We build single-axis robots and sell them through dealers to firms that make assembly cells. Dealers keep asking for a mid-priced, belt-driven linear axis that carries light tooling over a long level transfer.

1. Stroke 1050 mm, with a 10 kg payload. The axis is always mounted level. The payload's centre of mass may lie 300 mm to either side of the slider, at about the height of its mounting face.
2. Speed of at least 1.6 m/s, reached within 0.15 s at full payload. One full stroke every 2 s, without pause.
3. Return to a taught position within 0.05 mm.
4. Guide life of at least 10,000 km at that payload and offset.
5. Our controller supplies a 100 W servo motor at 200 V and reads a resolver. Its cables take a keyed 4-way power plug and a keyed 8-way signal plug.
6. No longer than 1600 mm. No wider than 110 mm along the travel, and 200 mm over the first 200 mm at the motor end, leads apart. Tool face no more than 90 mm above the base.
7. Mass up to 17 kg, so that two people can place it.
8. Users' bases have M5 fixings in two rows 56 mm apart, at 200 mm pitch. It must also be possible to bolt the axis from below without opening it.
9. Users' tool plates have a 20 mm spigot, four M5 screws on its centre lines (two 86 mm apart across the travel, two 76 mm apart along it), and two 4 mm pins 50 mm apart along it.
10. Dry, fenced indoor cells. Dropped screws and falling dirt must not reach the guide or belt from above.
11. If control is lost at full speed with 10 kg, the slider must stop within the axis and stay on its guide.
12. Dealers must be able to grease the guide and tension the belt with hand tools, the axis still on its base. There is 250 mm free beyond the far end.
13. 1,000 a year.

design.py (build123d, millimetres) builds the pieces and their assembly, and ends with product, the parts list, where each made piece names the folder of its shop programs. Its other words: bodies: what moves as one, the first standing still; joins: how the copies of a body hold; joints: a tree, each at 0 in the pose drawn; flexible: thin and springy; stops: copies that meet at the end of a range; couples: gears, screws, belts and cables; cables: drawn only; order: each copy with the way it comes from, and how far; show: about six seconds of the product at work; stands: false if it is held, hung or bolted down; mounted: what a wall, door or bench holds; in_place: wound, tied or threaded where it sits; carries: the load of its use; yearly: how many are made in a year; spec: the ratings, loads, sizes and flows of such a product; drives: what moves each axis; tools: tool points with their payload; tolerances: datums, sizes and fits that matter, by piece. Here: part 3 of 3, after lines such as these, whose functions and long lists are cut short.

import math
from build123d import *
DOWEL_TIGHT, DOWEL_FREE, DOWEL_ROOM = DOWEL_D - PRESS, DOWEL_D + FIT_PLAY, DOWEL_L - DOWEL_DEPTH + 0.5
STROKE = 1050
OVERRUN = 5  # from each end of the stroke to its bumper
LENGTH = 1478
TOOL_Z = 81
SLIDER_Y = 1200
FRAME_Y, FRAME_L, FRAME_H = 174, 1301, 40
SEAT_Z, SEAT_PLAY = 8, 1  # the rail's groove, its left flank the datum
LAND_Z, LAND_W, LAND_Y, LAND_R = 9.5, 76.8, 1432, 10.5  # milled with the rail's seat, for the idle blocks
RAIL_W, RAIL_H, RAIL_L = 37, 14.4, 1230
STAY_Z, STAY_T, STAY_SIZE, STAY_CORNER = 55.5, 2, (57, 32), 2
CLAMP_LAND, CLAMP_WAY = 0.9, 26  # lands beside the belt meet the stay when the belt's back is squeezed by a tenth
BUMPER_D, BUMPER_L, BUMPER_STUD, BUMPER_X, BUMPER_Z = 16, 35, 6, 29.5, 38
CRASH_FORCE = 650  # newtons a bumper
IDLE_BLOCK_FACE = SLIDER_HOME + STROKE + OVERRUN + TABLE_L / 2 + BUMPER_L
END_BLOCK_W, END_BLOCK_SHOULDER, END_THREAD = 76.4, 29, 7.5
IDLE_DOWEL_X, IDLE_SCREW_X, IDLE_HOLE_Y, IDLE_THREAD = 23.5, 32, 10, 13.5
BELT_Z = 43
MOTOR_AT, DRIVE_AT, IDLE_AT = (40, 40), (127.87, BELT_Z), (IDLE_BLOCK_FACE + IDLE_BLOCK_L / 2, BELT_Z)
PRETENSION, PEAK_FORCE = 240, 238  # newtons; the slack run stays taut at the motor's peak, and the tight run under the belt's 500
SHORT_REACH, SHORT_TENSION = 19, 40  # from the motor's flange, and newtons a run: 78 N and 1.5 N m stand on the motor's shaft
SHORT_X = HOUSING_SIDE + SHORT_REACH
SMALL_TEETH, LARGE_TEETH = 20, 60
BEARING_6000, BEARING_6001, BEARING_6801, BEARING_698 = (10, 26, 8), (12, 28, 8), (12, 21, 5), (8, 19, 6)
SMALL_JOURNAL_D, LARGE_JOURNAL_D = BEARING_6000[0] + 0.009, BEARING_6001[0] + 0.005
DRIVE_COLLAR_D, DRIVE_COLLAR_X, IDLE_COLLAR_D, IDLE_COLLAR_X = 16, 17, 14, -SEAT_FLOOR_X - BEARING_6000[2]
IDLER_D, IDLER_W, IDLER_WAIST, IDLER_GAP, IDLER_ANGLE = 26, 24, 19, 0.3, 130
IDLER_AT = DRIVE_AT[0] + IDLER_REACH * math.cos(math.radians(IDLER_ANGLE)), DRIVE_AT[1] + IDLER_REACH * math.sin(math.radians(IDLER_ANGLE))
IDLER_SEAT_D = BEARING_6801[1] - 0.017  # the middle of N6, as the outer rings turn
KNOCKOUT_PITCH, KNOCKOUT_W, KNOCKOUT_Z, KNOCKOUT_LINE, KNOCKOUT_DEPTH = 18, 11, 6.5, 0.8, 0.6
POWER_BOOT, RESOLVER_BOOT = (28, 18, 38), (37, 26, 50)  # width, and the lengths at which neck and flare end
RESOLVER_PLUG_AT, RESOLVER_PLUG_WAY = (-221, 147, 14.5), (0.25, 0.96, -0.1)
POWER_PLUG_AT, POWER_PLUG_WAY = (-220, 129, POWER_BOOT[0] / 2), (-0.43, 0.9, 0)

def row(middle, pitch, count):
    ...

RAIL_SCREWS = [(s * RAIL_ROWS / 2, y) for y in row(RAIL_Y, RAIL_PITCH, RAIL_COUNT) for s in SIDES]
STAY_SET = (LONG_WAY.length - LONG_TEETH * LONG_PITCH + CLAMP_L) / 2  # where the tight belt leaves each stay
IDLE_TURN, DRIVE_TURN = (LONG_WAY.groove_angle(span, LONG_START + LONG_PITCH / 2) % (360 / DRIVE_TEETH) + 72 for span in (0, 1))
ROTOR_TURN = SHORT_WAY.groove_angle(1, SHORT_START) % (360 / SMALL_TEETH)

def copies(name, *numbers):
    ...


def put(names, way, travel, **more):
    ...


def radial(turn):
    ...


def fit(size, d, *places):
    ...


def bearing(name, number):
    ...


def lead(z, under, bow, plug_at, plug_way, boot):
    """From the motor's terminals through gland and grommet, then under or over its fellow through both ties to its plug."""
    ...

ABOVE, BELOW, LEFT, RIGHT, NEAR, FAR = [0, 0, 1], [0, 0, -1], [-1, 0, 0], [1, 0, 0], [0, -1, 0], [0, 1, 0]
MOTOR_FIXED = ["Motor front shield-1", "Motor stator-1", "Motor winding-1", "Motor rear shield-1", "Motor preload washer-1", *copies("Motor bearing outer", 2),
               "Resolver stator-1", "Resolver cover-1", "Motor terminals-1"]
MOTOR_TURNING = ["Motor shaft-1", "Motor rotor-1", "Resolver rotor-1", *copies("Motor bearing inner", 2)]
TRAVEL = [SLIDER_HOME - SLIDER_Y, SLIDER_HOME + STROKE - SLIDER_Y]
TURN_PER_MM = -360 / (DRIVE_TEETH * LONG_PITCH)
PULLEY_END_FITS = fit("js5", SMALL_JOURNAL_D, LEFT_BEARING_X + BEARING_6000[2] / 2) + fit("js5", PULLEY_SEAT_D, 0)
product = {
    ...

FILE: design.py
    "joints": [
        {"name": "travel", "type": "slide", "on": "frame", "moves": "slider", "at": [0, SLIDER_Y, SEAT_Z + RAIL_H], "axis": [0, 1, 0], "range": [TRAVEL[0] - OVERRUN, TRAVEL[1] + OVERRUN]},
        {"name": "drive shaft", "type": "hinge", "on": "frame", "moves": "drive shaft", "at": [0, *DRIVE_AT], "axis": [1, 0, 0]},
        {"name": "rotor", "type": "hinge", "on": "frame", "moves": "rotor", "at": [0, *MOTOR_AT], "axis": [1, 0, 0]},
        {"name": "back idler", "type": "hinge", "on": "frame", "moves": "back idler", "at": [0, *IDLER_AT], "axis": [1, 0, 0]},
        {"name": "idle pulley", "type": "hinge", "on": "frame", "moves": "idle pulley", "at": [0, *IDLE_AT], "axis": [1, 0, 0]},
    ],
    "stops": [{"joint": "travel", "at": TRAVEL[0] - OVERRUN, "between": ["Slider table-1", "Bumper-1"]},
              {"joint": "travel", "at": TRAVEL[1] + OVERRUN, "between": ["Slider table-1", "Bumper-3"]}],
    "couples": [
        {"follows": "drive shaft", "drive": "travel", "ratio": TURN_PER_MM, "between": ["Drive pulley-1", "Belt clamp-1"], "belt": "Long belt-1"},
        {"follows": "idle pulley", "drive": "travel", "ratio": TURN_PER_MM, "between": ["Idle pulley-1", "Belt clamp-2"], "belt": "Long belt-1"},
        {"follows": "rotor", "drive": "drive shaft", "ratio": LARGE_TEETH / SMALL_TEETH, "between": ["Motor pulley-1", "Large pulley-1"], "belt": "Reduction belt-1"},
    ],
    # 0.32 N m rated and 0.95 N m peak at 25 mm a motor turn, 1875 mm/s at 4500 rpm; the belts' losses of about 6% are not taken off
    "drives": [{"joint": "travel", "by": ["Motor stator-1", "Motor rotor-1"], "rated": 80, "peak": PEAK_FORCE, "speed": 1875, "brake": False}],
    "tools": [{"on": "Slider top-1", "at": [0, SLIDER_Y, TOOL_Z], "payload_kg": 10}],
    # The controller stands in its own cabinet; it holds the fuse and the overload trip, and its emergency stop cuts the motor's supply.
    # Power lead, 4 x 0.75 mm2: U, V, W and earth from the controller's 200 V servo driver, 1.1 A rated, 3.3 A peak.
    # Resolver lead, 3 screened pairs: 7 V excitation at 50 mA from the controller, sine and cosine to its resolver input.
    # The earth core ends on the motor's frame; the body takes the user's earth wire at the earth screw, and its joints are masked from anodising.
    # There is no brake, fan or limit switch: the axis homes against a bumper.
    "cables": [
        lead(MOTOR_AT[1] - KNOCKOUT_PITCH / 2, -1, ((-102, 120, 29), (-0.9, 0.4, -0.03)), POWER_PLUG_AT, POWER_PLUG_WAY, POWER_BOOT),
        lead(MOTOR_AT[1] + KNOCKOUT_PITCH / 2, 1, ((-94, 115, 47), (-0.85, 0.5, -0.15)), RESOLVER_PLUG_AT, RESOLVER_PLUG_WAY, RESOLVER_BOOT),
    ],
    "order": [
        {"put": ["Frame-1"]},
        put("Guide rail-1", ABOVE, 40),
        put(copies("Rail screw", len(RAIL_SCREWS)), ABOVE, 45),
        put(copies("Rail cap", len(RAIL_SCREWS)), ABOVE, 30),
        put("Guide block-1", FAR, 330),
        put("Guide block-2", FAR, 270),
        put(copies("Dowel", 3, 4), NEAR, 10),
        put(copies("Dowel", 5, 6, 7, 8), ABOVE, 35),
        {"group": "idle shaft", "steps": [
            {"put": ["Idle shaft-1"]},
            put("Idle pulley-1", LEFT, 42), put(bearing("Pulley", 2), LEFT, 12), put(bearing("Pulley", 3), RIGHT, 12)]},
        {"group": "idle end", "steps": [
            {"put": ["Idle block-1"]},
            put("Wave washer-2", RIGHT, 12), put("@idle shaft", RIGHT, 12), put("Idle block-2", RIGHT, 12), put(copies("Bumper", 3, 4), NEAR, 10)]},
        put("@idle end", ABOVE, 40),
        put(copies("Idle block screw", 4), BELOW, 25),
        {"group": "drive shaft", "steps": [
            {"put": ["Drive shaft-1"]},
            put("Drive key-1", radial(DRIVE_TURN), 6), put("Drive pulley-1", LEFT, 42), put(bearing("Pulley", 1), LEFT, 12), put(bearing("Drive", 1), RIGHT, 60)]},
        {"group": "back idler", "steps": [
            {"put": ["Back idler-1"]},
            put(bearing("Idler", 1), LEFT, 10), put("Idler sleeve-1", RIGHT, 32), put(bearing("Idler", 2), RIGHT, 12)]},
        {"group": "drive housing", "steps": [
            {"put": ["Drive housing-1"]},
            put("Wave washer-1", RIGHT, 55), put("@drive shaft", RIGHT, 55), put("Bearing retainer-1", RIGHT, 52), put(copies("Retainer screw, thread lock", 3), RIGHT, 12),
            put("@back idler", ABOVE, 32), put("Idler pin-1", LEFT, 56), put("Pin set screw, thread lock-1", ABOVE, 14),
            put(copies("Dowel", 2), FAR, 10), put("Adapter plate-1", FAR, 10), put(copies("Housing screw", 4), FAR, 20)]},
        put("@drive housing", NEAR, 20),
        put(copies("Adapter screw", 4), NEAR, 20),
        {"group": "base block", "steps": [{"put": ["Base block-1"]}, put(copies("Bumper", 2), FAR, 10)]},
        put("@base block", ABOVE, 72),
        put(copies("End block screw", 4), ABOVE, 60),
        {"group": "slider table", "steps": [{"put": ["Slider table-1"]}, put(copies("Dowel", 9, 10), ABOVE, 10)]},
        put("@slider table", ABOVE, 30),
        put(copies("Table screw", 8), ABOVE, 55),
        {"group": "belt joint", "steps": [  # the clamp screws are left slack until the belt's ends are in
            {"put": ["Belt clamp-1"]},
            put("Tension bolt-1", NEAR, 75), put("Belt clamp-2", FAR, 15), put(copies("Belt stay", 2), ABOVE, 10), put(copies("Clamp screw, thread lock", 4), ABOVE, 15)]},
        put("@belt joint", ABOVE, 40),
        put(copies("Stay screw, thread lock", 8), ABOVE, 30),  # left slack until the tension bolt has set the belt; the bolt is then drawn tight between the fixed stays
        {"put": ["Long belt-1"], "in_place": "threaded"},
        {"group": "motor", "steps": [
            {"put": MOTOR_FIXED + MOTOR_TURNING},
            put("Key-2", radial(ROTOR_TURN), 6), put("Motor pulley-1", RIGHT, 25), put("Shaft end screw, thread lock-1", RIGHT, 15),
            put("Pulley set screw, thread lock-1", radial(ROTOR_TURN), 8), put("Pulley set screw, thread lock-2", radial(ROTOR_TURN + 90), 8)]},
        {"group": "motor cap", "steps": [{"put": ["Motor cap-1"]}, put(copies("Grommet", 2), RIGHT, 16)]},
        {"group": "motor unit", "steps": [
            {"put": ["Motor plate-1"]},
            put("@motor", LEFT, 35), put(copies("Motor screw, thread lock", 4), RIGHT, 30),
            put("Motor case-1", LEFT, 110), put(copies("Case screw", 4), RIGHT, 25), put("Earth washer-1", FAR, 5), put("Earth screw-1", FAR, 10),
            put("@motor cap", LEFT, 25), put(copies("Cap screw", 1, 2), LEFT, 35)]},
        put("@motor unit", RIGHT, 55),
        put(copies("Plate washer", 4), RIGHT, 10),
        put(copies("Plate bolt", 4), RIGHT, 25),  # left slack until a spring scale has drawn the plate out to the belt's tension
        put("Key-1", radial(DRIVE_TURN), 6),
        put("Large pulley-1", RIGHT, 35),
        put("Circlip-1", RIGHT, 6),
        put("Key set screw, thread lock-1", radial(DRIVE_TURN), 10),
        {"put": ["Reduction belt-1"], "in_place": "wound"},  # endless: it is slipped over the pulleys with the plate slid back
        put(copies("Cover post", 3), RIGHT, 15),
        put("Belt cover-1", RIGHT, 65),
        put(copies("Belt cover screw", 3), RIGHT, 12),
        put("Housing cap-1", LEFT, 10),
        put(copies("Cap screw", 3, 4), LEFT, 35),
        put("Housing lid-1", ABOVE, 10),
        put(copies("Lid screw", 4), ABOVE, 12),
        put(copies("Cover pad", 2), ABOVE, 25),
        put(copies("Pad screw, thread lock", 2), ABOVE, 25),
        put("Top cover-1", FAR, FRAME_L + 5),
        put(copies("Top cover screw", 4), ABOVE, 25),
        put("End cover-1", FAR, 22),
        put(copies("End cover screw", 2), FAR, 15),
        put("Slider top-1", ABOVE, 15),
        put(copies("Slider top screw", 4), ABOVE, 20),
        put(["Power plug boot-1", "Power plug-1"], ABOVE, 30),
        put(["Resolver plug boot-1", "Resolver plug-1"], ABOVE, 30),
        {"put": copies("Cable tie", 2), "in_place": "tied"},
    ],
    "show": [{"move": {"travel": TRAVEL[0]}, "seconds": 1.6}, {"move": {"travel": TRAVEL[0] + STROKE / 2}, "seconds": 1.2},
             {"move": {"travel": TRAVEL[1]}, "seconds": 1.2}, {"move": {"travel": TRAVEL[0] + STROKE / 4}, "seconds": 1.3}, {"move": {"travel": 0}, "seconds": 1.2}],
    "carries": [{"on": ["Slider top-1"], "newtons": 100}],

    "tolerances": {
        "Drive shaft": {"features": PULLEY_END_FITS + fit("js5", LARGE_JOURNAL_D, DRIVE_COLLAR_X + BEARING_6001[2] / 2)},
        "Idle shaft": {"features": PULLEY_END_FITS + fit("js5", SMALL_JOURNAL_D, IDLE_COLLAR_X + BEARING_6000[2] / 2)},
        "Back idler": {"features": fit("JS6", IDLER_SEAT_D, *row(0, IDLER_W - BEARING_6801[2], 2))},
        "Idle block": {"datums": [[END_BLOCK_SHOULDER, 0, LAND_Z], [IDLE_DOWEL_X, -IDLE_HOLE_Y, LAND_Z + DOWEL_ROOM / 2]],
                       "features": [{"at": [IDLE_COLLAR_X + BEARING_6000[2] / 2, 0, BELT_Z], "d": BEARING_6000[1], "size": "H7", "position": 0.04}]},
    },
    "stands": False,
    "mounted": ["Frame-1"],
    "spec": {"grams": 15400, "size": [LENGTH, None, TOOL_Z], "volts": 200, "watts": 100,
             "loads": [{"on": "Slider top-1", "newtons": PEAK_FORCE, "way": FAR, "at": [0, SLIDER_Y, TOOL_Z]},
                       {"on": "Idle pulley-1", "newtons": 2 * PRETENSION + PEAK_FORCE, "way": NEAR, "at": [0, *IDLE_AT]},
                       {"on": "Drive pulley-1", "newtons": 2 * PRETENSION + PEAK_FORCE, "way": FAR, "at": [0, *DRIVE_AT]},
                       {"on": "Motor pulley-1", "newtons": 2 * SHORT_TENSION, "way": FAR, "at": [SHORT_X, *MOTOR_AT]},
                       {"on": "Idle block-2", "newtons": CRASH_FORCE, "way": FAR, "at": [BUMPER_X, IDLE_BLOCK_FACE, BUMPER_Z]},
                       {"on": "Belt clamp-1", "newtons": PRETENSION + PEAK_FORCE, "way": NEAR, "at": [0, SLIDER_Y - STAY_SET, STAY_Z - CLAMP_LAND]}]},
}
